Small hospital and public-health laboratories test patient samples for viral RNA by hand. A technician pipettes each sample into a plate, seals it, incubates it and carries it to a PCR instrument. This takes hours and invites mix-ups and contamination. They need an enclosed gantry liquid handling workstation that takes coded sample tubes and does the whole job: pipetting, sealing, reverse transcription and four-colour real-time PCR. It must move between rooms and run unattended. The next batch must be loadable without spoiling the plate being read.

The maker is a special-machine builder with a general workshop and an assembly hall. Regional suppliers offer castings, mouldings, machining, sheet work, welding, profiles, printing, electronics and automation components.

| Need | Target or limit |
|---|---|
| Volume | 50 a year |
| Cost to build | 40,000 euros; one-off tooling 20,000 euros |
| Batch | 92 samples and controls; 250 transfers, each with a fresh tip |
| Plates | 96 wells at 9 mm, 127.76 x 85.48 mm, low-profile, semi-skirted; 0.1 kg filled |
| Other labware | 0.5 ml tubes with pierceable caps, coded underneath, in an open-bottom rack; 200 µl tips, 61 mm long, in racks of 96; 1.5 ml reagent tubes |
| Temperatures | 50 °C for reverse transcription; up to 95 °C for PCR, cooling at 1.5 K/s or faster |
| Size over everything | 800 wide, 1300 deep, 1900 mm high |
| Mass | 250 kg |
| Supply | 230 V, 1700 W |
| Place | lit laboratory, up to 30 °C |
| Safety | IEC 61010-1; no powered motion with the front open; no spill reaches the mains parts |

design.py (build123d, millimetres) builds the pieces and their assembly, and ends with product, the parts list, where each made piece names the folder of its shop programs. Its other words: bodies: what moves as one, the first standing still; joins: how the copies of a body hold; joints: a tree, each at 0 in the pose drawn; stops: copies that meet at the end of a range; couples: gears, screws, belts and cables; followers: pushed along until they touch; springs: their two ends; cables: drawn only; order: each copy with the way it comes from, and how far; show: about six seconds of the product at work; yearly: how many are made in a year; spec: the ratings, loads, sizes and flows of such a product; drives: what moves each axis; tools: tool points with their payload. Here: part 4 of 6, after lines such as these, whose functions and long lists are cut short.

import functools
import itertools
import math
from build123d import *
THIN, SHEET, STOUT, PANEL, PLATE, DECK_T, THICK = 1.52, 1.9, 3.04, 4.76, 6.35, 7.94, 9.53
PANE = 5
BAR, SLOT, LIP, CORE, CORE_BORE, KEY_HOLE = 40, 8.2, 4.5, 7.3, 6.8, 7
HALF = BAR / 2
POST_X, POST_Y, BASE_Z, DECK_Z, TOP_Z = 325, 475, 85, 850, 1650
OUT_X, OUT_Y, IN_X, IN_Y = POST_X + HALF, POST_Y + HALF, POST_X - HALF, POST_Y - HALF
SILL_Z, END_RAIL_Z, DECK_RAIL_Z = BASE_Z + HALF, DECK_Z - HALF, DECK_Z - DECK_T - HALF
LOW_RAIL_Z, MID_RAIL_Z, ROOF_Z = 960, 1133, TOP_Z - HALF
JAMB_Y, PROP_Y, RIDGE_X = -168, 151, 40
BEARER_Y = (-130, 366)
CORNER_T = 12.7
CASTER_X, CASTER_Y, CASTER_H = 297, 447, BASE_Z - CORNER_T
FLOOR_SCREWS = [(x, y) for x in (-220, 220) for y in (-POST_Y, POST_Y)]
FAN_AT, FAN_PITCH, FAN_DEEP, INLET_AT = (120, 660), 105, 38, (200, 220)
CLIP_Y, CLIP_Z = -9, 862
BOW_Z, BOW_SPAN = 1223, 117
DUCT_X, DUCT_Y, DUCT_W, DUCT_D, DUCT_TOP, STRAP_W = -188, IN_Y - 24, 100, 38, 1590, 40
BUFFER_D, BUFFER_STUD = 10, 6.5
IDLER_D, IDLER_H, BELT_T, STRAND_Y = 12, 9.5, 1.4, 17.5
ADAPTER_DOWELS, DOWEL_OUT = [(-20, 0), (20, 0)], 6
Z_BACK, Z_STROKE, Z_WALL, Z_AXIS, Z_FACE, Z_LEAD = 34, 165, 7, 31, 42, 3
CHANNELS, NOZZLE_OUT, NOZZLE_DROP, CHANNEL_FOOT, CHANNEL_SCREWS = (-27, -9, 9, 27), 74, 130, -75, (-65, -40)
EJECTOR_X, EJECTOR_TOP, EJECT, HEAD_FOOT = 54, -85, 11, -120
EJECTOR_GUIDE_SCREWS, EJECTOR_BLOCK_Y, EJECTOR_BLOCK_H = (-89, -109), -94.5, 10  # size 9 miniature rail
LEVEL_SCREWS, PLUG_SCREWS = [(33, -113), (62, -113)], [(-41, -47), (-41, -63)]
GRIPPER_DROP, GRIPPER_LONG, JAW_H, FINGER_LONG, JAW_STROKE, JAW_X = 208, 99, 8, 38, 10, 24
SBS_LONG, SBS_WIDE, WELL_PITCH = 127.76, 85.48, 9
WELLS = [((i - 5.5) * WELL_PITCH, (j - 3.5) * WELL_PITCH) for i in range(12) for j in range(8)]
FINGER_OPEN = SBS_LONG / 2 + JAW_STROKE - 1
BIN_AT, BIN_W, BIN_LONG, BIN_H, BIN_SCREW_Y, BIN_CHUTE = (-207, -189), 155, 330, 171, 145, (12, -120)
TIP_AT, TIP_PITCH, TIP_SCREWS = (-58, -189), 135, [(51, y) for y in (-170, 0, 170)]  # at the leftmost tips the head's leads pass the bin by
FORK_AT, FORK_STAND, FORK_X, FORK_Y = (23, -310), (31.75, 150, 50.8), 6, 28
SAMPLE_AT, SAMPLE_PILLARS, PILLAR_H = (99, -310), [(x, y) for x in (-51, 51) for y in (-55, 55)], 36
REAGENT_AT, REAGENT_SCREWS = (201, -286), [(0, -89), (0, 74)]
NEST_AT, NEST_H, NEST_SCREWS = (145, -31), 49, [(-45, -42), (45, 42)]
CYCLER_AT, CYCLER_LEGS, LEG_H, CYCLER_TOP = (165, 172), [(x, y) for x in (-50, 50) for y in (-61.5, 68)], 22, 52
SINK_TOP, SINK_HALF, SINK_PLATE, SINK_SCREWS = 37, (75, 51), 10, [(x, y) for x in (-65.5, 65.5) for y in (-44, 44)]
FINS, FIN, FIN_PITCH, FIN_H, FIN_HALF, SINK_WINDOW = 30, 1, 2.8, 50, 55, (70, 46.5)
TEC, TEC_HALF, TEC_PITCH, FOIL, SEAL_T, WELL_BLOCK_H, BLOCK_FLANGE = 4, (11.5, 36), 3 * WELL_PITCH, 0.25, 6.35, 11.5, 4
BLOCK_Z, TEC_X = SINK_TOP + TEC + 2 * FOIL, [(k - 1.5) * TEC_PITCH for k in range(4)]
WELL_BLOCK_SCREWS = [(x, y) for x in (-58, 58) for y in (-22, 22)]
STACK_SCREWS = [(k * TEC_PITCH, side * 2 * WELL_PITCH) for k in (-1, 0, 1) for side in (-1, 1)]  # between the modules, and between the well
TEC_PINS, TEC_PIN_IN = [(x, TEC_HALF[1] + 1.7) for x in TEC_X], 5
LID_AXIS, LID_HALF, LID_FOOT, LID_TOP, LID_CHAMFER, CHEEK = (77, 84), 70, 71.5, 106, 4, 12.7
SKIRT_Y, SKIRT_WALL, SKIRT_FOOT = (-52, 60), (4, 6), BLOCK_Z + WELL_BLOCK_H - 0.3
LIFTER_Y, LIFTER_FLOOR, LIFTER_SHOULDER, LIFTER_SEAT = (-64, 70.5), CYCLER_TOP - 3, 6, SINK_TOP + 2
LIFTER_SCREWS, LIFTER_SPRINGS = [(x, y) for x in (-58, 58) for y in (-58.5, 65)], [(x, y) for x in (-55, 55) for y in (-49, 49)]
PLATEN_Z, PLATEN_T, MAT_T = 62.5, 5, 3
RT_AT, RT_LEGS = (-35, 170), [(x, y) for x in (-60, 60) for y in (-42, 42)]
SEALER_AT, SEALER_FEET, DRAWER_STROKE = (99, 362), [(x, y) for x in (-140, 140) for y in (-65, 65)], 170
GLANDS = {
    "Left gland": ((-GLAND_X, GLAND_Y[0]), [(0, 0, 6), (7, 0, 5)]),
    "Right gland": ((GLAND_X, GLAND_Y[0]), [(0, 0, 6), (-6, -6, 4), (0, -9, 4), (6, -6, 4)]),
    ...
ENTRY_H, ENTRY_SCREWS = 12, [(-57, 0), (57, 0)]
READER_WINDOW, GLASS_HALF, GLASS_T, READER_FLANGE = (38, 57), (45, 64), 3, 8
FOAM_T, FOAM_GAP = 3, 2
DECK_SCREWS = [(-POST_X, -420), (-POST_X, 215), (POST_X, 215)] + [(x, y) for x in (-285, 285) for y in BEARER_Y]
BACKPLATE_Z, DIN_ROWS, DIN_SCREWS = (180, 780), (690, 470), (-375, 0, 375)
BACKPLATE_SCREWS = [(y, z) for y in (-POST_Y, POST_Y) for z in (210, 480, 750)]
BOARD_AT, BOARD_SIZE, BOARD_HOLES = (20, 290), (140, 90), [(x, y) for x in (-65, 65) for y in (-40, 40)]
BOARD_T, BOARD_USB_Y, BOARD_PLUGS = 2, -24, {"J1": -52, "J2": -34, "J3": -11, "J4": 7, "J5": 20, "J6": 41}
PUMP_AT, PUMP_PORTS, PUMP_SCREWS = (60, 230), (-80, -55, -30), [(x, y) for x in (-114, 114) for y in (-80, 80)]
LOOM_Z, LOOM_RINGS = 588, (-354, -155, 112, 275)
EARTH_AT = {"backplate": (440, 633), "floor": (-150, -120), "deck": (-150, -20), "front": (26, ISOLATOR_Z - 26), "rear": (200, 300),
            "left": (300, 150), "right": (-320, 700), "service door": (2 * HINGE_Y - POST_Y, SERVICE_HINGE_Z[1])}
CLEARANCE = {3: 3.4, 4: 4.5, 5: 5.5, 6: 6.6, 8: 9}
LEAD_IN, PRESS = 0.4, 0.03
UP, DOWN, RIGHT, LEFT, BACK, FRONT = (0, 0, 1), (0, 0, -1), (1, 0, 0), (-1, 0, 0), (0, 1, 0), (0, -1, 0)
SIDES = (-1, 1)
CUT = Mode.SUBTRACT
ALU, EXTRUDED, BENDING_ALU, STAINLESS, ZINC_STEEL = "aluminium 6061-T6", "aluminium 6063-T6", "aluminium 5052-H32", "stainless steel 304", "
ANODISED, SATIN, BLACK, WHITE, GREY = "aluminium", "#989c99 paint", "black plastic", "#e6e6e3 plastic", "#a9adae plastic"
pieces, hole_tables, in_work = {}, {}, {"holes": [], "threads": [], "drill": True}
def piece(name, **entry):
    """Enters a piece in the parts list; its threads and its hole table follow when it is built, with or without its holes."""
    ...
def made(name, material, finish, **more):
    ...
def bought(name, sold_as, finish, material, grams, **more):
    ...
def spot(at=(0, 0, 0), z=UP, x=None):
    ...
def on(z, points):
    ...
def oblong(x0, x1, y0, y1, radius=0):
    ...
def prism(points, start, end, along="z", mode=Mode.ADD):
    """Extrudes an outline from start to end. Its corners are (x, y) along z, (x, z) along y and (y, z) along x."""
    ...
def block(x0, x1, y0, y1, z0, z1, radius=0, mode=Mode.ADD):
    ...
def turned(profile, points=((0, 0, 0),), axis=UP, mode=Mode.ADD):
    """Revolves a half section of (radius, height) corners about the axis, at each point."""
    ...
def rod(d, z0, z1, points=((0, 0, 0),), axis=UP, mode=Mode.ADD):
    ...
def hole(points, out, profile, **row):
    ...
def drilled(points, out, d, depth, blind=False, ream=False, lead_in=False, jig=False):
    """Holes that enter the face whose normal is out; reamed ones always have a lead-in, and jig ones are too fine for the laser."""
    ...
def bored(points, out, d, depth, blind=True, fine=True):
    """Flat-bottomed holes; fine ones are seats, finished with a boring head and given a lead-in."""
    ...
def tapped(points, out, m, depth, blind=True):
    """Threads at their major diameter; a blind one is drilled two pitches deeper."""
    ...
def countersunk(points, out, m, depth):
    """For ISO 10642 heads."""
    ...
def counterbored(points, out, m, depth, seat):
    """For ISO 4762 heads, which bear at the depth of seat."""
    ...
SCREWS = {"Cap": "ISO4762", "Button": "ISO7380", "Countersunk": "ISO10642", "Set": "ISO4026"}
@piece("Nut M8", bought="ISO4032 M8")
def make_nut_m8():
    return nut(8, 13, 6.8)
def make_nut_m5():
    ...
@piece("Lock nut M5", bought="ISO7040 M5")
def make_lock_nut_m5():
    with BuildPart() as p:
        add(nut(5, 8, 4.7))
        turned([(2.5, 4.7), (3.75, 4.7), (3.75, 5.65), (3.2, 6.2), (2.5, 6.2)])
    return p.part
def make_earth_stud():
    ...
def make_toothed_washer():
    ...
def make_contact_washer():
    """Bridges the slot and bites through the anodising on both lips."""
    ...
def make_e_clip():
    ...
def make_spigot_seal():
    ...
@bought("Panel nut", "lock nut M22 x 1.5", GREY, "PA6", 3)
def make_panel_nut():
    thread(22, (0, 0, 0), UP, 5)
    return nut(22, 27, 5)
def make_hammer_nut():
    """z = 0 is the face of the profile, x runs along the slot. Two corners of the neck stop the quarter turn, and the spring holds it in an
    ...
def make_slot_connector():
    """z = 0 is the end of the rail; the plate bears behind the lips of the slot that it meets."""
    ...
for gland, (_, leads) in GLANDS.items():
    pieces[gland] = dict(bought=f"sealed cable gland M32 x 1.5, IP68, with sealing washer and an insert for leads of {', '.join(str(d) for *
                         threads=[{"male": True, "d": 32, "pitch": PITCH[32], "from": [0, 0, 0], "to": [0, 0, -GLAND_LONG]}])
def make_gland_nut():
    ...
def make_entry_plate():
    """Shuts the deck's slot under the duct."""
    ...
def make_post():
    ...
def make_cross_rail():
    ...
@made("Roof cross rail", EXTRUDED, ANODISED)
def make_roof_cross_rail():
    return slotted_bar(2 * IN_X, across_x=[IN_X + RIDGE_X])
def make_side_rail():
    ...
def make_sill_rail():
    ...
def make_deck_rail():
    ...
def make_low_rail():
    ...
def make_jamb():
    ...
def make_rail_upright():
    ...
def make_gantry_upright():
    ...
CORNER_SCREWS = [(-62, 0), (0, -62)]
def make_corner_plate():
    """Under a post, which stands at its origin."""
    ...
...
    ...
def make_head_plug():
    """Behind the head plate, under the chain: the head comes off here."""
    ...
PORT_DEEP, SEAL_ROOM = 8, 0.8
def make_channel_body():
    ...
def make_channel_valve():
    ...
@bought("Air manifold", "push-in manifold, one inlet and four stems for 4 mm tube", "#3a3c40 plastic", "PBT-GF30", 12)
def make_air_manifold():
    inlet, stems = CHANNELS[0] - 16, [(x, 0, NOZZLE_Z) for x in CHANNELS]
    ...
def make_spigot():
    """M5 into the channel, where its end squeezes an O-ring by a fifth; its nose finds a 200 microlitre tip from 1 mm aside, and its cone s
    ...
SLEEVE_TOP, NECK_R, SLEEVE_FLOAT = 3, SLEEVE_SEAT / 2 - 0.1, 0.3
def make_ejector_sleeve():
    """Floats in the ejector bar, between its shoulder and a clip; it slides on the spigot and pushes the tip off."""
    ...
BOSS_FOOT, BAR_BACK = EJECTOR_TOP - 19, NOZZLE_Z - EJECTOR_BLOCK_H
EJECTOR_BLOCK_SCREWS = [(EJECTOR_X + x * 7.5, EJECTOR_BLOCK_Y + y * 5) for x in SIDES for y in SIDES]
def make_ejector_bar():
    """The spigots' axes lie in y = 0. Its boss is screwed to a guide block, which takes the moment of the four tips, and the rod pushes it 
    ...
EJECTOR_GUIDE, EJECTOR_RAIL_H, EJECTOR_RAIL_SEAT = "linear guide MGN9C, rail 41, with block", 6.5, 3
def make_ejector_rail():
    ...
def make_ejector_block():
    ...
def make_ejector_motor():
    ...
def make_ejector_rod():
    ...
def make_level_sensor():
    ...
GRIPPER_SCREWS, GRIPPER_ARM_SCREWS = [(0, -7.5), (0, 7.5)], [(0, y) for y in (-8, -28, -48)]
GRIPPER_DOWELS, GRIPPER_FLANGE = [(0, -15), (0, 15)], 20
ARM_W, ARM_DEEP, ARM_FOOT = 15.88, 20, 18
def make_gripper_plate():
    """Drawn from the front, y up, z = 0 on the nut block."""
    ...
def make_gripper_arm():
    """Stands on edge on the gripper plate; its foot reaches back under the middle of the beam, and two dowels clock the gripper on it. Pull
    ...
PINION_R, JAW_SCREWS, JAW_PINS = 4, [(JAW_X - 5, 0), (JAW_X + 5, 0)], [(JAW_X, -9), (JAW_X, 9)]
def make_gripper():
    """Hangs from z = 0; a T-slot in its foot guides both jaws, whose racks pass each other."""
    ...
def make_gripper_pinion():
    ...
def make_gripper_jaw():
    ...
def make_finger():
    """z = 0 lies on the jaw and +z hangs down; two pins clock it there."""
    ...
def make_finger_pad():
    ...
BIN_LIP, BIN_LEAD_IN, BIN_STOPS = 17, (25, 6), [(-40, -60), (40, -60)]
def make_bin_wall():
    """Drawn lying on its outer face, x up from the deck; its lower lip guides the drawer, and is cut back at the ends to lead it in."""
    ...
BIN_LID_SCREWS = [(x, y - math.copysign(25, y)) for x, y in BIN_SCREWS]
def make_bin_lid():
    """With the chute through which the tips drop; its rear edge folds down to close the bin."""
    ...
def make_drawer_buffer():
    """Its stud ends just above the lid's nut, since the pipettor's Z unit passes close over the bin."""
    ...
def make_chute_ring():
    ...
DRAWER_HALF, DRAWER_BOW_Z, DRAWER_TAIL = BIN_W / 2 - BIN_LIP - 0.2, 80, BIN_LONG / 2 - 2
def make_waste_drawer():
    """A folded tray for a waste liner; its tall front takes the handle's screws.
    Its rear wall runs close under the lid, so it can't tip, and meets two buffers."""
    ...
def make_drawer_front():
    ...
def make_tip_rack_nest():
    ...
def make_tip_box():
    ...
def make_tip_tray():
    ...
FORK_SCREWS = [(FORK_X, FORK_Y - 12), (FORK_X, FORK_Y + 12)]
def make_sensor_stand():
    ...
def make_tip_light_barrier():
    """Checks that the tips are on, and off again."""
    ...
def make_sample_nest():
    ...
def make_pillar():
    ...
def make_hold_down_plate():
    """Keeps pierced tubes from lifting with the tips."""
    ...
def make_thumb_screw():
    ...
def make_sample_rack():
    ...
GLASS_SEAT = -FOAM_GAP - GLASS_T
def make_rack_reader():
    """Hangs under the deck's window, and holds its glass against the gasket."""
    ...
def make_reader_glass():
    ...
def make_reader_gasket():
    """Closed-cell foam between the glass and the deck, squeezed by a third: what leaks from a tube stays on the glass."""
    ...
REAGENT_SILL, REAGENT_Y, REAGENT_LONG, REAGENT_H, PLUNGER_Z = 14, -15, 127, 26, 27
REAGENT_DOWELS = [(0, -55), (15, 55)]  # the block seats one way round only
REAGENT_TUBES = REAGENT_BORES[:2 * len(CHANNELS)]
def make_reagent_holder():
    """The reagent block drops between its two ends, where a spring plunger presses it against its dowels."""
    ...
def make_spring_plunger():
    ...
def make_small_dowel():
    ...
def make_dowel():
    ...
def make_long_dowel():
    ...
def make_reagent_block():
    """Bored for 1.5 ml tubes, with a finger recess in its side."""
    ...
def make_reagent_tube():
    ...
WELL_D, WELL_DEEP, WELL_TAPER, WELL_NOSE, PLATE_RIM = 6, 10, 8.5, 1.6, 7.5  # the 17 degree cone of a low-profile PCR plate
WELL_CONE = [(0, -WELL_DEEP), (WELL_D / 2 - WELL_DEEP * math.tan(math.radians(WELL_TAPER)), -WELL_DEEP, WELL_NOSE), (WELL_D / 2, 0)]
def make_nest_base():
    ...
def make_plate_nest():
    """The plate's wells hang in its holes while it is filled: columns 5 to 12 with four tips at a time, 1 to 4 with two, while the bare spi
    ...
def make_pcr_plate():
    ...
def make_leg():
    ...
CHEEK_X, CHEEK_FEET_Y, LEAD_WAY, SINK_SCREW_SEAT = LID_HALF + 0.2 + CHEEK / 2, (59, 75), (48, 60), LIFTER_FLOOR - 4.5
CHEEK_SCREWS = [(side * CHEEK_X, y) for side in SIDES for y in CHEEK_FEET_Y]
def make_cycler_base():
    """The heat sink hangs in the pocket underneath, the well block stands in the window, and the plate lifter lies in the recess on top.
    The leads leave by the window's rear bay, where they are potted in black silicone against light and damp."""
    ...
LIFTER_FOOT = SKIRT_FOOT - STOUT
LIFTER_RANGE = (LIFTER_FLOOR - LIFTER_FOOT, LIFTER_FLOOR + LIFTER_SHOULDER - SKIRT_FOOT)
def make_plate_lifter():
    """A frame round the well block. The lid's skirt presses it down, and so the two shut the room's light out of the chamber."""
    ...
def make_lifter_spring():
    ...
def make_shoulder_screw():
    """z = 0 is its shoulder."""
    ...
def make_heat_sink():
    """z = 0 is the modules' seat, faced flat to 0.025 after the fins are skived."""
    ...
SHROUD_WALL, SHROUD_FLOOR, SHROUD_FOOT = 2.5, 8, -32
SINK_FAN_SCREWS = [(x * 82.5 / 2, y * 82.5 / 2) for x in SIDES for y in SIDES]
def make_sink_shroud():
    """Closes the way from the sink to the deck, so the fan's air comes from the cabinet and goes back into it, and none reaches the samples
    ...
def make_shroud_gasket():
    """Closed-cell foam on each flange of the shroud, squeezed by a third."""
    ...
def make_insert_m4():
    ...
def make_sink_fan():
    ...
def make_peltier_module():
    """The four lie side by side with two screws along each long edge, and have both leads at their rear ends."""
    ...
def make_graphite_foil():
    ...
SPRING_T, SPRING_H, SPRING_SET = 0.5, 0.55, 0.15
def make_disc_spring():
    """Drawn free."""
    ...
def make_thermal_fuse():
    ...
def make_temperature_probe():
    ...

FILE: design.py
@made("Peltier gasket", "foam", "#b0563c plastic")
def make_peltier_gasket():
    """Soft closed-cell silicone sponge, squeezed by 29% with 100 N. Its teeth space the four modules, and it keeps condensation off them."""
    half, deep, tooth = TEC_X[-1] + TEC_HALF[0] + 0.2, TEC_HALF[1] + 0.2, TEC_PITCH / 2 - TEC_HALF[0] - 0.2
    with BuildPart() as p:
        block(-62, 62, -41.5, 41.5, 0, SEAL_T, 6)
        block(-half, half, -deep, deep, 0, SEAL_T, 0.5, CUT)
        block(-LEAD_WAY[0], LEAD_WAY[0], 0, 42, 0, SEAL_T, mode=CUT)
        for x in TEC_X[1:]:
            block(x - TEC_PITCH / 2 - tooth, x - TEC_PITCH / 2 + tooth, -deep, 12 - deep, 0, SEAL_T)
        rod(CLEARANCE[4], 0, SEAL_T, on(0, WELL_BLOCK_SCREWS), mode=CUT)
    return p.part


BLOCK_HALF = (53.5, 35.5)


@made("Well block", ALU, ANODISED)
def make_well_block():
    """96 cones at 9 mm that fit the wells of a semi-skirted plate."""
    x, y = BLOCK_HALF
    between = [(a + WELL_PITCH / 2, b + WELL_PITCH / 2) for a, b in WELLS if a < WELLS[-1][0] and b < WELLS[-1][1]]
    with BuildPart() as p:
        block(-62, 62, -39, 39, 0, BLOCK_FLANGE, 5)
        block(-x, x, -y, y, BLOCK_FLANGE, WELL_BLOCK_H)
        hole(on(WELL_BLOCK_H, WELLS), UP, [*WELL_CONE, (0, 0)], d=WELL_D, depth=WELL_DEEP, blind=True, taper=WELL_TAPER)
        drilled(on(WELL_BLOCK_H, [at for at in between if at not in STACK_SCREWS]), UP, 5.5, 8.5, blind=True)
        tapped(on(WELL_BLOCK_H, STACK_SCREWS), UP, 3, WELL_BLOCK_H, blind=False)
        drilled(on(BLOCK_FLANGE, WELL_BLOCK_SCREWS), UP, CLEARANCE[3], BLOCK_FLANGE)
    return p.part


LID_MOTOR_SCREWS, LID_PILOT, LID_SHAFT, LID_SHAFT_OUT = [(LID_AXIS[0] + y * 14, LID_AXIS[1] + z * 14) for y in SIDES for z in SIDES], 32, 12, 49
KEY, KEY_LONG, KEY_X, KEY_FLOOR, KEYWAY_TOP = 4, 32, 18 - LID_HALF, 3.5, 7.8  # DIN 6885 A on a shaft of 12; floor and top are from the axis
MOTOR_FACE = -CHEEK_X - CHEEK / 2


def lid_cheek(driven):
    """Stands on the base beside the lid; the hinge runs along x."""
    y, z = LID_AXIS
    with BuildPart() as p:
        prism(oblong(CHEEK_FEET_Y[0] - 8, y + (21 if driven else 11), CYCLER_TOP, z + (21 if driven else 11)), -CHEEK / 2, CHEEK / 2, "x")
        tapped([(0, foot, CYCLER_TOP) for foot in CHEEK_FEET_Y], DOWN, 4, 9.5)
        drilled([(CHEEK / 2, y, z)], RIGHT, LID_SHAFT + KEY if driven else 8 - PRESS, CHEEK, ream=not driven)
        if driven:
            bored([(-CHEEK / 2, y, z)], LEFT, LID_PILOT + 0.05, 3)
            counterbored([(CHEEK / 2, *at) for at in LID_MOTOR_SCREWS], RIGHT, 5, CHEEK, 6)
    return p.part


@made("Motor cheek", ALU, ANODISED)
def make_motor_cheek():
    return lid_cheek(True)


@made("Pin cheek", ALU, ANODISED)
def make_pin_cheek():
    return lid_cheek(False)


@piece("Lid pin", bought="ISO2338 8x28")
def make_lid_pin():
    with BuildPart() as p:
        turned([(0, 0), (3.4, 0), (4, 0.6), (4, 27.4), (3.4, 28), (0, 28)])
    return p.part


@bought("Lid bush", "PTFE-lined wrapped bush ISO 3547, 8 x 10 x 15", "zinc steel", "steel DC01", 3)
def make_lid_bush():
    with BuildPart() as p:
        turned(oblong(4.03, 5.02, 0, 15))
    return p.part


# 30 N m at 77 from the plate's middle give 390 N. The lifter's springs take 119, and 271 press the plate, against the 260 N with which 96 sealed wells push at 95 C. The brake then holds it.
LID_MOTOR, LID_MOTOR_LONG = "planetary gear motor 52, 676:1, 24 V 2 A, 30 N m, peak 35, 5 rpm, keyed shaft, with encoder and spring-applied brake", 170


@bought("Lid motor", LID_MOTOR, "#9a9da0 paint", "steel DC01", 1500)
def make_lid_motor():
    """Its face is x = 0 and its shaft runs along +x."""
    with BuildPart() as p:
        turned([(0, -LID_MOTOR_LONG), (21, -LID_MOTOR_LONG, 3), (21, -80), (26, -80), (26, 0), (LID_PILOT / 2, 0), (LID_PILOT / 2, 2.8), (0, 2.8)], axis=RIGHT)
        rod(LID_SHAFT + 0.06, -20, 3, axis=RIGHT, mode=CUT)
        tapped([(0, y - LID_AXIS[0], z - LID_AXIS[1]) for y, z in LID_MOTOR_SCREWS], RIGHT, 5, 11)
    return p.part


@bought("Lid motor shaft", LID_MOTOR, "steel", "steel C45", 58)
def make_lid_motor_shaft():
    r, middle = LID_SHAFT / 2 - 0.01, KEY_X - MOTOR_FACE
    with BuildPart() as p:
        turned([(0, -19.9), (r, -19.9), (r, LID_SHAFT_OUT - 0.5), (r - 0.5, LID_SHAFT_OUT), (0, LID_SHAFT_OUT)], axis=RIGHT)
        prism(oblong(middle - KEY_LONG / 2, middle + KEY_LONG / 2, -KEY / 2, KEY / 2, KEY / 2), KEY_FLOOR, LID_SHAFT, "y", CUT)
    return p.part


@bought("Lid key", "parallel key DIN 6885 A 4 x 4 x 32", "steel", "steel C45", 4)
def make_lid_key():
    """At 30 N m it shears with 45 MPa and bears on the lid with 120."""
    with BuildPart() as p:
        prism(oblong(-KEY_LONG / 2, KEY_LONG / 2, -KEY / 2, KEY / 2, KEY / 2), 0, KEY, "y")
    return p.part


PLATEN_SCREWS, OPTICS_SCREWS, OPTICS_TOP = [(x, y) for x in (-59, 59) for y in (-30, 30)], [(0, -31), (0, 31)], LID_TOP - 6
LID_INLETS = [(12.5 * math.cos(k * math.pi / 3), 12.5 * math.sin(k * math.pi / 3)) for k in range(6)]
LID_OUTLETS = [(x, y) for x in (-44, -33, 33, 44) for y in (-16.5, -5.5, 5.5, 16.5)]
LUG_X, LUG_END, LID_LEAD_HOLE = (-32, 46), LID_AXIS[0] + 14, 8
LID_LEADS = [(8, LID_AXIS[1]), (22, LID_AXIS[1]), (15, PLATEN_Z + PLATEN_T / 2)]  # in the right side: two to the optics, one to the platen
LID_CHAMBER = oblong(SKIRT_WALL[0] - LID_HALF, LID_HALF - SKIRT_WALL[0], SKIRT_Y[0] + SKIRT_WALL[1], SKIRT_Y[1] - SKIRT_WALL[1], 6)
OPTICS_POCKET = oblong(-54, 54, -42, 42, 8)
LUG_STEP = oblong(-LID_HALF - 16, LID_HALF + 16, SKIRT_Y[1], LUG_END + 10, 10)


@made("Cycler lid", ALU, ANODISED, inside="black paint")
def make_cycler_lid():
    """A cup over the optics, whose skirt shuts on the plate lifter all round the plate. It hinges on two lugs, and the left one is keyed to the motor's shaft."""
    (y, z), (front, back), (left, right) = LID_AXIS, SKIRT_Y, LUG_X
    with BuildPart() as p:
        prism([(-LID_HALF, front, 6), (LID_HALF, front, 6), (LID_HALF, LUG_END, 6), (right, LUG_END, 6), (right, back, 11), (left, back, 11), (left, LUG_END, 6), (-LID_HALF, LUG_END, 6)], SKIRT_FOOT, LID_TOP)
        chamfer(p.edges().group_by(Axis.Z)[-1], LID_CHAMFER)
        for corners in (LUG_STEP, LID_CHAMBER):
            prism(corners, SKIRT_FOOT, LID_FOOT, mode=CUT)
        prism(OPTICS_POCKET, LID_FOOT, OPTICS_TOP, mode=CUT)
        prism(oblong(y + KEY_FLOOR, y + KEYWAY_TOP, z - KEY / 2, z + KEY / 2), -LID_HALF, left, "x", CUT)
        drilled([(-LID_HALF, y, z)], LEFT, LID_SHAFT, LID_HALF + left, ream=True)
        tapped([(KEY_X, LUG_END, z)], BACK, 3, LUG_END - y - LID_SHAFT / 2, blind=False)
        drilled([(LID_HALF, y, z)], RIGHT, 10, 18, blind=True, ream=True)
        tapped(on(LID_FOOT, PLATEN_SCREWS), DOWN, 3, 9)
        countersunk(on(LID_TOP, OPTICS_SCREWS), UP, 4, LID_TOP - OPTICS_TOP)
        for holes, d in ((LID_INLETS, 11), (LID_OUTLETS, 9)):  # for the optics' fan
            drilled(on(LID_TOP, holes), UP, d, LID_TOP - OPTICS_TOP)
        for along, up in LID_LEADS:
            drilled([(LID_HALF, along, up)], RIGHT, LID_LEAD_HOLE, LID_HALF - OPTICS_POCKET[1][0] if up > LID_FOOT else SKIRT_WALL[0])
    return p.part


@bought("Lid grommet", "light-tight cable grommet for a hole of 8 and a lead of 4", "black rubber", "rubber EPDM", 0.5)
def make_lid_grommet():
    with BuildPart() as p:
        turned([(2, 1.5), (5.5, 1.5, 0.5), (5.5, 0), (LID_LEAD_HOLE / 2, 0), (LID_LEAD_HOLE / 2, -SKIRT_WALL[0]), (2, -SKIRT_WALL[0])])
    return p.part


# The platen passes 0.15 W/K to the lid; lid and fan shed 1.45 W/K, so the optics stay at 43 C in a hood of 30 C.
OPTICS, BAY_FLOOR = "four-channel fluorescence head: LEDs, filters, detector and a fan in a finned bay, 24 V 9 W", OPTICS_TOP - 13


@bought("Optics head", OPTICS, "#2d2f33 paint", ALU, 220)
def make_optics_head():
    with BuildPart() as p:
        block(-53, 53, -40, 40, LID_FOOT + 1, OPTICS_TOP, 8)
        block(-51, 51, -35, 35, LID_FOOT + 1, LID_FOOT + 2, 6, CUT)
        block(-20.2, 20.2, -21, 21, BAY_FLOOR + 3, OPTICS_TOP, mode=CUT)
        for k in range(-3, 4):
            block(-49, 49, 6 * k - 2.3, 6 * k + 2.3, BAY_FLOOR - 4, OPTICS_TOP, mode=CUT)
        tapped(on(OPTICS_TOP, OPTICS_SCREWS), UP, 4, 8)
    return p.part


@bought("Optics fan", OPTICS, BLACK, "PBT-GF30 V0", 15)
def make_optics_fan():
    return fan(40, 10, 32, 3, False)


@bought("Lid platen", "perforated heating plate 24 V 50 W with polished back, thermistor and thermal fuse", "#3a3c40 paint", ALU, 130)
def make_lid_platen():
    """Presses the sealed plate into the block when the lid is shut."""
    with BuildPart() as p:
        block(-64, 64, -44, 44, PLATEN_Z, PLATEN_Z + PLATEN_T, 4)
        drilled(on(PLATEN_Z, WELLS), DOWN, 4, PLATEN_T)
        countersunk(on(PLATEN_Z, PLATEN_SCREWS), DOWN, 3, PLATEN_T)
    return p.part


@bought("Platen spacer", "insulating spacer 3.2 x 7 x 4", "#6b4226 plastic", "PPS-GF40", 0.2)
def make_platen_spacer():
    """Keeps the platen's heat from the lid and the optics."""
    with BuildPart() as p:
        turned(oblong(1.6, 3.5, PLATEN_Z + PLATEN_T, LID_FOOT))
    return p.part


@made("Platen mat", "silicone", "#b0563c plastic")
def make_platen_mat():
    """Firm silicone sponge, squeezed by a third on the rims of the wells."""
    with BuildPart() as p:
        block(-55, 55, -38, 38, 0, MAT_T, 3)
        drilled(on(MAT_T, WELLS), UP, 4, MAT_T)
    return p.part


RT_PAD = 10


@made("RT base", ALU, ANODISED)
def make_rt_base():
    with BuildPart() as p:
        block(-70, 70, -52, 52, 0, PLATE, 6)
        tapped(on(PLATE, RT_LEGS), UP, 4, PLATE, blind=False)
        tapped(on(PLATE, WELL_BLOCK_SCREWS), UP, 3, PLATE, blind=False)
    return p.part


@bought("RT heater", "insulated heating plate 24 V 50 W with thermistor and thermal fuse", "#b0563c plastic", "bakelite", 90)
def make_rt_heater():
    with BuildPart() as p:
        block(-62, 62, -36, 36, 0, RT_PAD, 4)
        drilled(on(RT_PAD, WELL_BLOCK_SCREWS), UP, CLEARANCE[3], RT_PAD)
    return p.part


SEALER = "microplate heat sealer 230 V 400 W with motor drawer, thermostat and thermal fuse"
SEALER_HALF, DRAWER_Z, SEALER_MOUTH, SEALER_DEEP, TONGUE_END, SEALER_NEST = (161, 85), (88, 104), 124, 45, 155, -75  # the nest's place when the drawer is in


@bought("Sealer base", SEALER, "#5c5e66 paint", "steel DC01", 3500)
def make_sealer_base():
    x, y = SEALER_HALF
    with BuildPart() as p:
        block(-x, x, -y, y, 18, 84, 4)
        rod(22, 0, 18, on(0, SEALER_FEET))
        tapped(on(0, SEALER_FEET), DOWN, 4, 11)
    return p.part


@bought("Sealer", SEALER, "#a3a8ab paint", "steel DC01", 7000)
def make_sealer():
    x, y = SEALER_HALF
    with BuildPart() as p:
        block(-x, x, -y, y, 84, 270, 4)
        block(-x, SEALER_DEEP, -46.1, 46.1, DRAWER_Z[0] - 0.05, SEALER_MOUTH, mode=CUT)
        block(SEALER_DEEP, TONGUE_END, -20.1, 20.1, DRAWER_Z[0] - 0.05, DRAWER_Z[0] + 10.05, mode=CUT)
        block(x - 1, x, -y, y, 177, 178.5, mode=CUT)
        block(x - 3, x, -18, 12, 114, 134, mode=CUT)
        turned([(0, 0), (4, 0), (3, 2), (0, 2)], [(x, y - 14, z) for z in (168, 187)], RIGHT)
    return p.part


@bought("Sealer drawer", SEALER, "#3a3c40 paint", ALU, 500)
def make_sealer_drawer():
    """Drawn out, ready for a plate, whose wells hang in its nest. It takes the plate 22 inside the case, and its front then shuts the mouth."""
    tip, back = -SEALER_HALF[0] - DRAWER_STROKE, SEALER_DEEP - DRAWER_STROKE
    with BuildPart() as p:
        block(tip, back, -46, 46, *DRAWER_Z)
        block(tip, tip + 3, -46, 46, DRAWER_Z[1], SEALER_MOUTH - 0.5)
        block(back, TONGUE_END - DRAWER_STROKE, -20, 20, DRAWER_Z[0], DRAWER_Z[0] + 10)
        drilled(on(DRAWER_Z[1], around((SEALER_NEST - DRAWER_STROKE, 0), WELLS)), UP, WELL_D + 0.2, WELL_DEEP, blind=True)
    return p.part


# ---------------------------------------------------------------- where the copies go, and in which order

places, bodies, order, joins, groups = {}, {"frame": []}, [], [], []
joints, stops, couples, followers, springs, drives, tools, cables, lugs = [], [], [], [], [], [], [], [], {}


def numbers(vector):
    return [round(v, 4) + 0.0 for v in vector]

class Bench:
    """A frame of reference on one body. It places copies and notes the steps in which they go in."""

    def __init__(self, at=Location(), body="frame", steps=order):
        self.at, self.body, self.steps = at, body, steps

    def shift(self, at=(0, 0, 0), z=UP, x=None, body=None):
        return Bench(self.at * spot(at, z, x), body or self.body, self.steps)

    def aside(self, body=None):
        """The same frame, for a group that is built on its own first."""
        return Bench(self.at, body or self.body, [])

    def point(self, *at):
        return numbers((self.at * Pos(*at)).position)

    def way(self, vector):
        return numbers(Vector(self.point(*vector)) - self.at.position)

    def copy(self, what, where=Location(), body=None):
        name = getattr(what, "piece", what)
        places.setdefault(name, []).append(self.at * where)
        bodies.setdefault(body or self.body, []).append(f"{name}-{len(places[name])}")
        return f"{name}-{len(places[name])}"

    def step(self, names, way=UP, travel=60, path=None, **more):
        move = {"path": [self.way(leg) for leg in path]} if path else {"from": self.way(way), "travel": travel}
        self.steps.append({"put": names, **move, **more} if self.steps else {"put": names})
        return names

    def put(self, what, where=Location(), way=UP, travel=60, body=None, path=None):
        return self.step([self.copy(what, where, body)], way, travel, path)[0]

    def put_all(self, what, wheres, way=UP, travel=60):
        return self.step([self.copy(what, where) for where in wheres], way, travel)

    def take(self, group, name, way=UP, travel=60, path=None, **more):
        groups.append(name)
        label = f"{name} {groups.count(name)}"
        first = not self.steps
        self.steps.append({"group": label, "steps": group.steps})
        self.step(["@" + label], way, travel, path, **more)
        if first:
            self.steps[-1] = {"put": ["@" + label]}

    def screws(self, kind, m, length, points, out=UP, path=None):
        """On the gantries, the lid and the latch they go in with threadlocker, which has no join here."""
        name = f"{kind} screw M{m}x{length}"
        pieces[name] = {"bought": f"{SCREWS[kind]} M{m}x{length}", "finish": "stainless steel", "material": STAINLESS}
        return self.step([self.copy(name, spot(at, out)) for at in points], out, length + 8, path)

    def clinch(self, sheet, m, points, out):
        """Self-clinching nuts, whose knurls are pressed into the face that looks along out. All are the hardened kind that stainless sheet needs."""
        name = f"Clinch nut M{m}"
        pieces[name] = {"bought": f"CLINCH M{m}", "finish": "stainless steel", "material": "stainless steel 420"}
        join("press", sheet, *self.step([self.copy(name, spot(at, out)) for at in points], out, 10))

    def earth(self, sheet, name, thickness, out, toward):
        """A self-clinching stud that points along out, with washer, lug and nut. Its flush head would lie under the sheet's powder coat."""
        stud = self.shift((*EARTH_AT[name], 0 if out == UP else thickness), out, toward)
        join("press", sheet, stud.put(make_earth_stud, way=DOWN, travel=25))
        for part, up in ((make_toothed_washer, 0), (make_earth_lug, 1), (make_nut_m5, 2)):
            stud.put(part, Pos(0, 0, thickness + up), UP, 25)
        lugs[name] = stud.shift((0, 0, thickness + 1))

    def slot_nuts(self, points, out, along):
        """Hammer nuts go in through the slot and lock by a quarter turn."""
        for at in points:
            self.step([self.copy(make_hammer_nut, spot(at, out, along))], out, 15, turn={"at": self.point(*at), "axis": self.way(out), "angle": 90})

    def connect(self, at, out, slot):
        """A connector and its screw on the end of a bar."""
        self.put(make_slot_connector, spot(at, out, slot), out, 20)
        self.screws("Button", 8, 25, [tuple(Vector(at) + Vector(out) * (LIP + 2))], out)

    def rail(self, what, start, along, length, slot, way, travel):
        """A bar with a connector at each end, slid into the slots of the two bars that it joins."""
        bar = self.aside()
        bar.put(what, spot(start, along))
        bar.connect(start, tuple(-Vector(along)), slot)
        bar.connect(tuple(Vector(start) + Vector(along) * length), along, slot)
        self.take(bar, what.piece.lower(), way, travel)

    def joint(self, name, kind, at, axis, span=None, **more):
        joints.append({"name": name, "type": kind, "on": self.body, "moves": more.pop("moves", name), "at": self.point(*at), "axis": self.way(axis), **({"range": list(span)} if span else {}), **more})


def join(kind, first, *others):
    joins.extend([first, other, kind] for other in others)


def stop(joint, at, *between):
    stops.append({"joint": joint, "at": at, "between": list(between)})


def spots(z, points):
    return [Pos(x, y, z) for x, y in points]


shop = Bench()

# Cabinet frame, from the bottom up
shop.put_all(make_post, spots(BASE_Z, [(x * POST_X, y * POST_Y) for x in SIDES for y in SIDES]))
for side in SIDES:
    shop.rail(make_cross_rail, (-IN_X, side * POST_Y, SILL_Z), RIGHT, 2 * IN_X, UP, UP, TOP_Z)
shop.rail(make_side_rail, (-POST_X, -IN_Y, SILL_Z), BACK, 2 * IN_Y, UP, UP, TOP_Z)
cradle = shop.aside()
cradle.put_all(make_deck_rail, [spot((side * POST_X, -IN_Y, DECK_RAIL_Z), BACK) for side in SIDES])
for y, way in zip(BEARER_Y, (FRONT, BACK)):
    cradle.rail(make_cross_rail, (-IN_X, y, DECK_RAIL_Z), RIGHT, 2 * IN_X, BACK, way, 400)
cradle.rail(make_jamb, (POST_X, JAMB_Y, SILL_Z + HALF), UP, DECK_RAIL_Z - SILL_Z - BAR, BACK, FRONT, 350)
cradle.put(make_sill_rail, spot((POST_X, -IN_Y, SILL_Z), BACK), BACK, 350)
for x, z in ((-POST_X, DECK_RAIL_Z), (POST_X, DECK_RAIL_Z), (POST_X, SILL_Z)):
    for side in SIDES:
        cradle.connect((x, side * IN_Y, z), (0, side, 0), UP)
shop.take(cradle, "deck bearers", UP, TOP_Z)
for side in SIDES:
    shop.rail(make_cross_rail, (-IN_X, side * POST_Y, END_RAIL_Z), RIGHT, 2 * IN_X, UP, UP, 900)

# The casters stand on their pads
for x, y, turn, swivel in ((1, 1, RIGHT, 0), (-1, 1, BACK, 0), (-1, -1, LEFT, 0), (1, -1, FRONT, 15)):
    corner = shop.shift((x * POST_X, y * POST_Y, CASTER_H), UP, turn)
    for at, along in zip(CORNER_SCREWS, (RIGHT, BACK)):
        corner.slot_nuts(on(CORNER_T, [at]), DOWN, along)
    corner.put(make_corner_plate, way=DOWN, travel=30)
    corner.screws("Countersunk", 8, 25, [(0, 0, 0)], DOWN)
    corner.screws("Countersunk", 5, 20, on(0, CORNER_SCREWS), DOWN)
    shop.step([shop.copy(part, Pos(x * CASTER_X, y * CASTER_Y, 0) * Rot(0, 0, swivel)) for part in (make_caster_body, make_caster_wheel, make_caster_pad, make_caster_thumbwheel)], DOWN, 30)

floor = shop.shift((0, 0, SILL_Z + HALF))
floor.slot_nuts(on(0, FLOOR_SCREWS), UP, RIGHT)
fitted = floor.aside()
sheet = fitted.put(make_floor)
fitted.clinch(sheet, 4, on(0, around(PUMP_AT, PUMP_SCREWS)), DOWN)
fitted.earth(sheet, "floor", SHEET, UP, BACK)
floor.take(fitted, "floor", path=[(0, 0, 40), (0, -1050, 0)])
floor.screws("Button", 5, 12, on(SHEET, FLOOR_SCREWS))
floor.put(make_pressure_unit, Pos(*PUMP_AT, SHEET), path=[(0, 0, 20), (500, 0, 0)])
floor.screws("Button", 4, 8, on(SHEET + 2, around(PUMP_AT, PUMP_SCREWS)))

# Backplate
wall = shop.shift((-IN_X, 0, 0), RIGHT, BACK)
wall.slot_nuts(on(0, BACKPLATE_SCREWS), UP, BACK)
backplate = wall.aside()
sheet = backplate.put(make_backplate)
backplate.clinch(sheet, 4, on(0, BACKPLATE_NUTS), DOWN)
backplate.clinch(sheet, 3, on(0, around(BOARD_AT, BOARD_HOLES)), DOWN)
backplate.earth(sheet, "backplate", SHEET, UP, LEFT)
backplate.put_all(make_loom_ring, [Pos(y, LOOM_Z, SHEET) for y in LOOM_RINGS])
backplate.screws("Button", 4, 8, [(y, LOOM_Z, SHEET + 3) for y in LOOM_RINGS])
din_rails = backplate.put_all(make_din_rail, [Pos(0, z, SHEET) for z in DIN_ROWS])
backplate.screws("Button", 4, 6, [(y, z, SHEET + 1) for y in DIN_SCREWS for z in DIN_ROWS])
for module, (*_, row, y, _, _, _) in MODULES.items():
    for along in (y, y + SECOND_CONTACTOR) if module == "Contactor" else (y,):
        join("clamp", din_rails[row], backplate.put(module, Pos(along, DIN_ROWS[row], SHEET), RIGHT, 500 - along))
backplate.put_all(make_board_spacer, spots(SHEET, around(BOARD_AT, BOARD_HOLES)))
backplate.put(make_control_board, Pos(*BOARD_AT, SHEET + 10))
backplate.screws("Button", 3, 6, on(SHEET + 10 + BOARD_T, around(BOARD_AT, BOARD_HOLES)))
wall.take(backplate, "backplate", path=[(0, 0, 8), (-1050, 0, 0)])
for side in SIDES:
    wall.screws("Button", 5, 12, [(y, z, SHEET) for y, z in BACKPLATE_SCREWS if y * side > 0], path=[(0, 0, 40), (side * 60, 0, 0)])

# Deck, with its uprights and the low rail
for x, y in DECK_SCREWS:
    shop.slot_nuts([(x, y, DECK_Z - DECK_T)], UP, BACK if abs(x) == POST_X else RIGHT)
deck = shop.shift((0, 0, DECK_Z))
bare = deck.aside()
deck_plate = bare.put(make_deck, Pos(0, 0, -DECK_T))
join("press", deck_plate, *bare.put_all(make_long_dowel, spots(-DECK_T, around(NEST_AT, NEST_DOWELS))))
bare.shift((0, 0, -DECK_T)).earth(deck_plate, "deck", DECK_T, DOWN, FRONT)
for gland, (at, _) in GLANDS.items():
    bare.put(gland, Pos(*at, 0), UP, 20)
    bare.put(make_gland_nut, Pos(*at, -DECK_T - 4), DOWN, 20)
bare.put(make_entry_plate, Pos(DUCT_X, DUCT_Y, 0))
bare.screws("Cap", 4, 20, on(ENTRY_H, around((DUCT_X, DUCT_Y), ENTRY_SCREWS)))
for side in SIDES:
    clip = bare.shift((side * OUT_X, CLIP_Y, 0), UP, (side, 0, 0))
    clip.put(make_pane_clip)
    clip.screws("Cap", 4, 12, [(POST_X - 4 - OUT_X, y, 6) for y in (-6, 6)])
bare.put(make_rail_upright, Pos(*UPRIGHTS[0], 0))
bare.put_all(make_gantry_upright, spots(0, UPRIGHTS[1:]))
bare.screws("Countersunk", 8, 20, on(-DECK_T, UPRIGHTS), DOWN)
bare.connect((POST_X, PROP_Y, LOW_RAIL_Z - HALF - DECK_Z), UP, BACK)
bare.put(make_low_rail, spot((POST_X, -IN_Y, LOW_RAIL_Z - DECK_Z), BACK), FRONT, 60)
bare.connect((POST_X, -IN_Y, LOW_RAIL_Z - DECK_Z), FRONT, UP)
deck.take(bare, "deck", UP, 900)
deck.screws("Countersunk", 5, 16, on(0, DECK_SCREWS))
bond = shop.shift((-150, BEARER_Y[0], DECK_RAIL_Z - HALF), DOWN, FRONT)  # the frame's own earth
bond.slot_nuts([(0, 0, 0)], UP, BACK)
bond.put(make_contact_washer)
bond.put(make_earth_lug, Pos(0, 0, 2))
bond.screws("Button", 5, 12, [(0, 0, 3)])
lugs["frame"] = bond.shift((0, 0, 2))


UNDER_DECK = [(0, 0, -130), (700, 0, 0)]


def station(at):
    return deck.shift((*at, 0))


# Waste bin
waste = station(BIN_AT)
for side in SIDES:
    fitted = waste.shift((side * BIN_W / 2, 0, 0), (-side, 0, 0), UP).aside()
    bin_wall = fitted.put(make_bin_wall)
    fitted.clinch(bin_wall, 3, [(THIN, end * BIN_SCREW_Y, 10) for end in SIDES], RIGHT)
    fitted.clinch(bin_wall, 3, [(BIN_H - THIN, end * (BIN_SCREW_Y - 25), 10) for end in SIDES], LEFT)
    waste.take(fitted, "bin wall")
waste.screws("Button", 3, 12, on(-DECK_T, BIN_SCREWS), DOWN, [(0, 0, -60), (700, 0, 0)])
drawer = waste.aside("waste drawer")
tray = drawer.put(make_waste_drawer)
drawer_front = drawer.put(make_drawer_front, spot((0, -BIN_LONG / 2, 0), FRONT), FRONT)
drawer.put(make_bow_handle, spot((0, -BIN_LONG / 2 - STOUT, DRAWER_BOW_Z), FRONT), FRONT)
drawer.screws("Button", 5, 12, [(0, SHEET - BIN_LONG / 2, DRAWER_BOW_Z + side * BOW_SPAN / 2) for side in SIDES], BACK)
waste.take(drawer, "waste drawer", FRONT, 500)
fitted = waste.shift((0, 0, BIN_H)).aside()
bin_lid = fitted.put(make_bin_lid)
fitted.clinch(bin_lid, 5, on(THIN, BIN_STOPS), UP)
bin_stops = fitted.put_all(make_drawer_buffer, [spot(at, DOWN) for at in on(0, BIN_STOPS)], DOWN)
waste.take(fitted, "bin lid", UP, 200)
waste.screws("Button", 3, 6, on(BIN_H + THIN, BIN_LID_SCREWS))
join("snap", bin_lid, waste.put(make_chute_ring, Pos(*BIN_CHUTE, BIN_H + THIN)))
DRAWER_OUT = DRAWER_TAIL - SHEET - BIN_STOPS[0][1] - BUFFER_D / 2
waste.joint("waste drawer", "slide", (0, 0, 0), FRONT, (0, DRAWER_OUT), after={"door": 170})
stop("waste drawer", 0, drawer_front, bin_wall)
stop("waste drawer", DRAWER_OUT, tray, bin_stops[0])

# Tips, light barrier, samples, reagents and plate
tips = station(TIP_AT)
tips.put(make_tip_rack_nest)
tips.screws("Countersunk", 4, 12, on(PANEL, TIP_SCREWS))
for k in (-1, 0, 1):
    join("rests", deck_plate, tips.step([tips.copy(part, Pos(0, k * TIP_PITCH, 0)) for part in (make_tip_box, make_tip_tray)])[0])

fork = station(FORK_AT)
fork.put(make_sensor_stand)
fork.screws("Cap", 4, 16, on(-DECK_T, FORK_STAND_SCREWS), DOWN, UNDER_DECK)
fork.put(make_tip_light_barrier, Pos(FORK_X, FORK_Y, FORK_STAND[2]))
fork.screws("Cap", 4, 16, on(FORK_STAND[2] + 7.5, FORK_SCREWS))

samples = station(SAMPLE_AT)
samples.put(make_sample_nest)
samples.put_all(make_pillar, spots(PANEL, SAMPLE_PILLARS))
fitted = samples.shift((0, 0, -DECK_T)).aside()
fitted.put(make_rack_reader)
join("glue", fitted.put(make_reader_glass, Pos(0, 0, GLASS_SEAT)), fitted.put(make_reader_gasket, Pos(0, 0, -FOAM_GAP)))
samples.take(fitted, "rack reader", DOWN)
samples.screws("Cap", 4, 30, on(-DECK_T - READER_FLANGE, SAMPLE_PILLARS), DOWN, UNDER_DECK)
join("rests", deck_plate, samples.put(make_sample_rack))
samples.put(make_hold_down_plate, Pos(0, 0, PANEL + PILLAR_H))
samples.put_all(make_thumb_screw, spots(PANEL + PILLAR_H + PANE, SAMPLE_PILLARS))

reagents = station(REAGENT_AT)
holder = reagents.aside()
reagent_holder = holder.put(make_reagent_holder)
join("press", reagent_holder, *holder.put_all(make_dowel, spots(REAGENT_SILL - 10, around((0, REAGENT_Y), REAGENT_DOWELS)), DOWN))
holder.put(make_spring_plunger, spot((0, REAGENT_Y - REAGENT_LONG / 2 - 0.2, PLUNGER_Z), FRONT), FRONT, 30)
reagents.take(holder, "reagent holder")
reagents.screws("Cap", 4, 16, on(-DECK_T, REAGENT_SCREWS), DOWN, UNDER_DECK)
reagent_block = reagents.put(make_reagent_block, Pos(0, REAGENT_Y, REAGENT_SILL))
join("rests", reagent_holder, reagent_block)
join("rests", reagent_block, *reagents.put_all(make_reagent_tube, spots(REAGENT_SILL + REAGENT_H, around((0, REAGENT_Y), REAGENT_TUBES))))

nest = station(NEST_AT)
nest.put(make_nest_base)
plate_nest = nest.put(make_plate_nest)
nest.screws("Cap", 4, 25, on(-DECK_T, NEST_SCREWS), DOWN, UNDER_DECK)
join("rests", plate_nest, nest.put(make_pcr_plate, Pos(0, 0, NEST_H)))

# Cycler
cycler = station(CYCLER_AT)
base = cycler.aside()
PROBES = {"fuse": (-25, BLOCK_HALF[1], BLOCK_Z + BLOCK_FLANGE), "block": (25, BLOCK_HALF[1], BLOCK_Z + BLOCK_FLANGE), "sink": (0, 43, SINK_TOP)}
heat_sink = base.put(make_heat_sink, Pos(0, 0, SINK_TOP))
join("press", heat_sink, *base.put_all(make_small_dowel, spots(SINK_TOP - TEC_PIN_IN, TEC_PINS)))
join("glue", heat_sink, base.put(make_temperature_probe, Pos(*PROBES["sink"])))
base.put(make_peltier_gasket, Pos(0, 0, SINK_TOP))
for x in TEC_X:
    fitted = base.shift((x, 0, SINK_TOP + FOIL)).aside()
    join("glue", fitted.put(make_peltier_module), fitted.put(make_graphite_foil, Pos(0, 0, -FOIL), DOWN), fitted.put(make_graphite_foil, Pos(0, 0, TEC)))
    base.take(fitted, "Peltier module")
join("glue", base.put(make_well_block, Pos(0, 0, BLOCK_Z)), base.put(make_thermal_fuse, Pos(*PROBES["fuse"])), base.put(make_temperature_probe, Pos(*PROBES["block"])))
base.put_all(make_disc_spring, spots(BLOCK_Z + BLOCK_FLANGE, WELL_BLOCK_SCREWS))
base.screws("Button", 3, 16, on(BLOCK_Z + BLOCK_FLANGE + SPRING_H, WELL_BLOCK_SCREWS))
for nested in (0, SPRING_T):
    base.put_all(make_disc_spring, [spot(at, DOWN) for at in on(SINK_TOP - SINK_PLATE - nested, STACK_SCREWS)], DOWN, FIN_H + 10)
base.screws("Cap", 3, 25, on(SINK_TOP - SINK_PLATE - SPRING_T - SPRING_H, STACK_SCREWS), DOWN, [(0, 0, -FIN_H - 30)])
cycler_base = base.put(make_cycler_base)
base.screws("Cap", 4, 16, on(SINK_SCREW_SEAT, SINK_SCREWS))
for name, at in zip(base.put_all(make_lifter_spring, spots(LIFTER_SEAT, LIFTER_SPRINGS)), LIFTER_SPRINGS):
    springs.append({"copy": name, "from": ["frame", base.point(*at, LIFTER_SEAT)], "to": ["plate lifter", base.point(*at, LIFTER_FOOT)]})
lifter = base.put(make_plate_lifter, Pos(0, 0, LIFTER_FOOT), body="plate lifter")
lifter_screws = base.put_all(make_shoulder_screw, spots(LIFTER_FLOOR, LIFTER_SCREWS))
lid = base.aside("cycler lid")
cycler_lid = lid.put(make_cycler_lid)
join("press", cycler_lid, lid.put(make_lid_bush, spot((LID_HALF - 15, *LID_AXIS), RIGHT), RIGHT))
lid.step([lid.copy(make_optics_head), lid.copy(make_optics_fan, Pos(0, 0, BAY_FLOOR + 3))], DOWN)
lid.screws("Countersunk", 4, 12, on(LID_TOP, OPTICS_SCREWS))
lid.put_all(make_platen_spacer, spots(0, PLATEN_SCREWS), DOWN)
platen = lid.put(make_lid_platen, way=DOWN)
lid.screws("Countersunk", 3, 16, on(PLATEN_Z, PLATEN_SCREWS), DOWN)
join("glue", platen, lid.put(make_platen_mat, Pos(0, 0, PLATEN_Z - MAT_T), DOWN))
join("press", cycler_lid, *lid.put_all(make_lid_grommet, [spot((LID_HALF, *at), RIGHT) for at in LID_LEADS], RIGHT, 20))
cheek = base.aside()
cheek.put(make_motor_cheek, Pos(-CHEEK_X, 0, 0))
motor_face = Pos(MOTOR_FACE, *LID_AXIS)
lid_motor = cheek.step([cheek.copy(make_lid_motor, motor_face), cheek.copy(make_lid_motor_shaft, motor_face, "cycler lid")], LEFT)
cheek.screws("Cap", 5, 16, [(CHEEK / 2 - 6 - CHEEK_X, *at) for at in LID_MOTOR_SCREWS], RIGHT)
cheek.put(make_lid_key, Pos(KEY_X, LID_AXIS[0] + KEY_FLOOR, LID_AXIS[1]), BACK, 20, "cycler lid")
lid.take(cheek, "lid motor", LEFT)
lid.screws("Set", 3, 5, [(KEY_X, LID_AXIS[0] + KEY_FLOOR + KEY + 5, LID_AXIS[1])], BACK)
cheek = base.aside()
join("press", cheek.put(make_pin_cheek, Pos(CHEEK_X, 0, 0)), cheek.put(make_lid_pin, spot((CHEEK_X + CHEEK / 2, *LID_AXIS), LEFT), LEFT))
lid.take(cheek, "lid pin", RIGHT)
base.take(lid, "lid")
base.screws("Cap", 4, 20, on(LEG_H + 18, CHEEK_SCREWS), DOWN)
shroud = cycler.aside()
sink_shroud = shroud.put(make_sink_shroud)
join("press", sink_shroud, *shroud.put_all(make_insert_m4, [spot(at, DOWN) for at in on(SHROUD_FOOT, SINK_FAN_SCREWS)], DOWN, 20))
join("glue", sink_shroud, shroud.put(make_shroud_gasket, Pos(0, 0, FOAM_GAP - FOAM_T), DOWN), shroud.put(make_shroud_gasket, Pos(0, 0, SINK_TOP - SINK_PLATE - FOAM_GAP)))
shroud.put(make_sink_fan, Pos(0, 0, SHROUD_FOOT - FAN_DEEP), DOWN)
shroud.screws("Cap", 4, 45, on(SHROUD_FOOT - FAN_DEEP, SINK_FAN_SCREWS), DOWN)
cycler.take(shroud, "shroud", UP, 300)
cycler.put_all(make_leg, spots(0, CYCLER_LEGS))
cycler.take(base, "cycler", UP, 300)
cycler.screws("Cap", 4, 40, on(-DECK_T, CYCLER_LEGS), DOWN, UNDER_DECK)
cycler.joint("cycler lid", "hinge", (0, *LID_AXIS), LEFT, (0, 90))
drives.append({"joint": "cycler lid", "by": lid_motor, "rated": 30, "peak": 35, "speed": 30, "brake": True})
cycler.joint("plate lifter", "slide", (0, 0, LIFTER_FOOT), UP, numbers(LIFTER_RANGE))
followers.append({"joint": "plate lifter", "between": [lifter, cycler_lid], "toward": 1})
for at, against in zip(numbers(LIFTER_RANGE), (cycler_base, lifter_screws[0])):
    stop("plate lifter", at, lifter, against)

# RT block and sealer
rt = station(RT_AT)
rt.put_all(make_leg, spots(0, RT_LEGS))
rt.put(make_rt_base, Pos(0, 0, LEG_H))
rt.screws("Cap", 4, 35, on(-DECK_T, RT_LEGS), DOWN, UNDER_DECK)
rt.put(make_rt_heater, Pos(0, 0, LEG_H + PLATE))
rt.put(make_well_block, Pos(0, 0, LEG_H + PLATE + RT_PAD))
rt.screws("Cap", 3, 20, on(LEG_H + PLATE + RT_PAD + BLOCK_FLANGE, WELL_BLOCK_SCREWS))

sealer = station(SEALER_AT)
sealer_parts = sealer.step([sealer.copy(make_sealer_base), sealer.copy(make_sealer), sealer.copy(make_sealer_drawer, body="sealer drawer")], UP, 850)
sealer.screws("Cap", 4, 16, on(-DECK_T, SEALER_FEET), DOWN, UNDER_DECK)
sealer.joint("sealer drawer", "slide", (-SEALER_HALF[0], 0, DRAWER_Z[0]), RIGHT, (0, DRAWER_STROKE))
drives.append({"joint": "sealer drawer", "by": sealer_parts[1:], "rated": 20, "peak": 30, "speed": 100})


def idler(bench, at, body):
    """A hub, screwed down, and its wheel on a hinge of its own."""
    bench.step([bench.copy(make_idler_hub, Pos(*at)), bench.copy(make_idler_wheel, Pos(*at), body)], UP, 30)
    bench.screws("Button", 3, 14, [(at[0], at[1], at[2] + IDLER_H)])
    bench.joint(body, "hinge", at, UP)

def pipetting_head(head):
    head.put(make_head_plate)
    head.put(make_level_sensor, way=DOWN)
    head.screws("Countersunk", 3, 16, on(PLATE, LEVEL_SCREWS))
    face = head.shift((0, 0, PLATE))
    beside = face.shift((EJECTOR_X, 0, 0))
    for x in CHANNELS:
        face.step([face.copy(part, Pos(x, 0, 0)) for part in (make_channel_body, make_channel_valve)])
    beside.put(make_ejector_rail)
    beside.screws("Cap", 3, 8, [(0, y, EJECTOR_RAIL_SEAT) for y in EJECTOR_GUIDE_SCREWS])
    beside.put(make_ejector_block, way=FRONT, body="tip ejector")
    motor = beside.step([beside.copy(make_ejector_motor), beside.copy(make_ejector_rod, body="tip ejector")])
    head.screws("Countersunk", 3, 12, [(x, y, 0) for x in (*CHANNELS, EJECTOR_X) for y in CHANNEL_SCREWS], DOWN)
    head.put(make_head_plug, way=DOWN)
    head.screws("Countersunk", 3, 12, on(PLATE, PLUG_SCREWS))
    below = face.shift((0, 0, NOZZLE_Z), BACK, RIGHT)
    below.put_all(make_spigot_seal, [Pos(x, 0, CHANNEL_FOOT + PORT_DEEP + SEAL_ROOM / 2) for x in CHANNELS], DOWN, 20)
    spigots = below.put_all(make_spigot, [Pos(x, 0, CHANNEL_FOOT) for x in CHANNELS], DOWN, 20)
    ejector, moving = below.aside("tip ejector"), below.shift(body="tip ejector")
    ejector.put(make_ejector_bar)
    for x in CHANNELS:
        sleeve = ejector.put(make_ejector_sleeve, Pos(x, 0, EJECTOR_TOP), DOWN, 20)
        join("snap", sleeve, ejector.put(make_e_clip, spot((x, 0, EJECTOR_TOP + SLEEVE_FLOAT), UP, BACK), FRONT, 20))
    below.take(ejector, "ejector", DOWN, 70)
    moving.screws("Cap", 3, 8, [(x, BAR_BACK - 5.5, z) for x, z in EJECTOR_BLOCK_SCREWS], FRONT, [(0, -40, 0)])
    moving.screws("Cap", 4, 25, [(EJECTOR_X, 0, BOSS_FOOT)], DOWN)
    below.joint("tip ejector", "slide", (EJECTOR_X, 0, EJECTOR_TOP), DOWN, (0, EJECT))
    drives.append({"joint": "tip ejector", "by": motor, "rated": 90, "peak": 90, "speed": 10})
    tools.append({"on": spigots[1], "at": below.point(CHANNELS[1], 0, -NOZZLE_DROP), "payload_kg": 0.1})


def plate_gripper(head):
    head.put(make_gripper_plate)
    fitted = head.aside()
    arm = fitted.put(make_gripper_arm)
    join("press", arm, *fitted.put_all(make_dowel, [spot((x, -GRIPPER_DROP - DOWEL_OUT, z - Z_FACE - Z_BACK), BACK) for x, z in GRIPPER_DOWELS], FRONT, 20))
    head.take(fitted, "gripper arm")
    head.screws("Countersunk", 4, 16, on(0, GRIPPER_ARM_SCREWS), DOWN)
    hand = head.shift((0, -GRIPPER_DROP, -Z_FACE - Z_BACK), BACK, RIGHT)
    turns = {"right jaw": RIGHT, "left jaw": LEFT}
    case, pinion, *jaws = hand.step([hand.copy(make_gripper), hand.copy(make_gripper_pinion, body="gripper pinion"), *[hand.copy(make_gripper_jaw, spot(x=way), body) for body, way in turns.items()]], DOWN)
    hand.screws("Cap", 4, 25, on(ARM_FOOT, GRIPPER_SCREWS))
    for body, way in turns.items():
        finger = hand.shift((0, 0, -GRIPPER_LONG - JAW_H), DOWN, way, body)
        fitted = finger.aside()
        sheet = fitted.put(make_finger)
        join("press", sheet, *fitted.put_all(make_small_dowel, [spot(at, DOWN) for at in on(STOUT, JAW_PINS)], DOWN, 20))
        join("glue", sheet, fitted.put(make_finger_pad, spot((FINGER_OPEN, 0, FINGER_LONG - 5), RIGHT), LEFT, 20))
        finger.take(fitted, "finger")
        finger.screws("Cap", 3, 8, on(STOUT, JAW_SCREWS))
    hand.joint("gripper", "slide", (JAW_X, 0, -GRIPPER_LONG), LEFT, (0, JAW_STROKE), moves="right jaw")
    hand.joint("left jaw", "slide", (-JAW_X, 0, -GRIPPER_LONG), RIGHT, (0, JAW_STROKE))
    hand.joint("gripper pinion", "hinge", (0, 0, -GRIPPER_LONG), UP)
    couples.append({"follows": "gripper pinion", "drive": "gripper", "ratio": math.degrees(1 / PINION_R), "between": [pinion, jaws[0]], "unit": True})
    couples.append({"follows": "left jaw", "drive": "gripper pinion", "ratio": math.radians(PINION_R), "between": [jaws[1], pinion], "unit": True})
    drives.append({"joint": "gripper", "by": [case, jaws[0]], "rated": 100, "peak": 100, "speed": 30, "brake": True})
    tools.append({"on": case, "at": hand.point(0, 0, 5 - GRIPPER_LONG - JAW_H - FINGER_LONG), "payload_kg": 0.1})


Z_PLUGS = {"pipette": BACK, "handler": RIGHT}  # the way that each Z motor's plug points
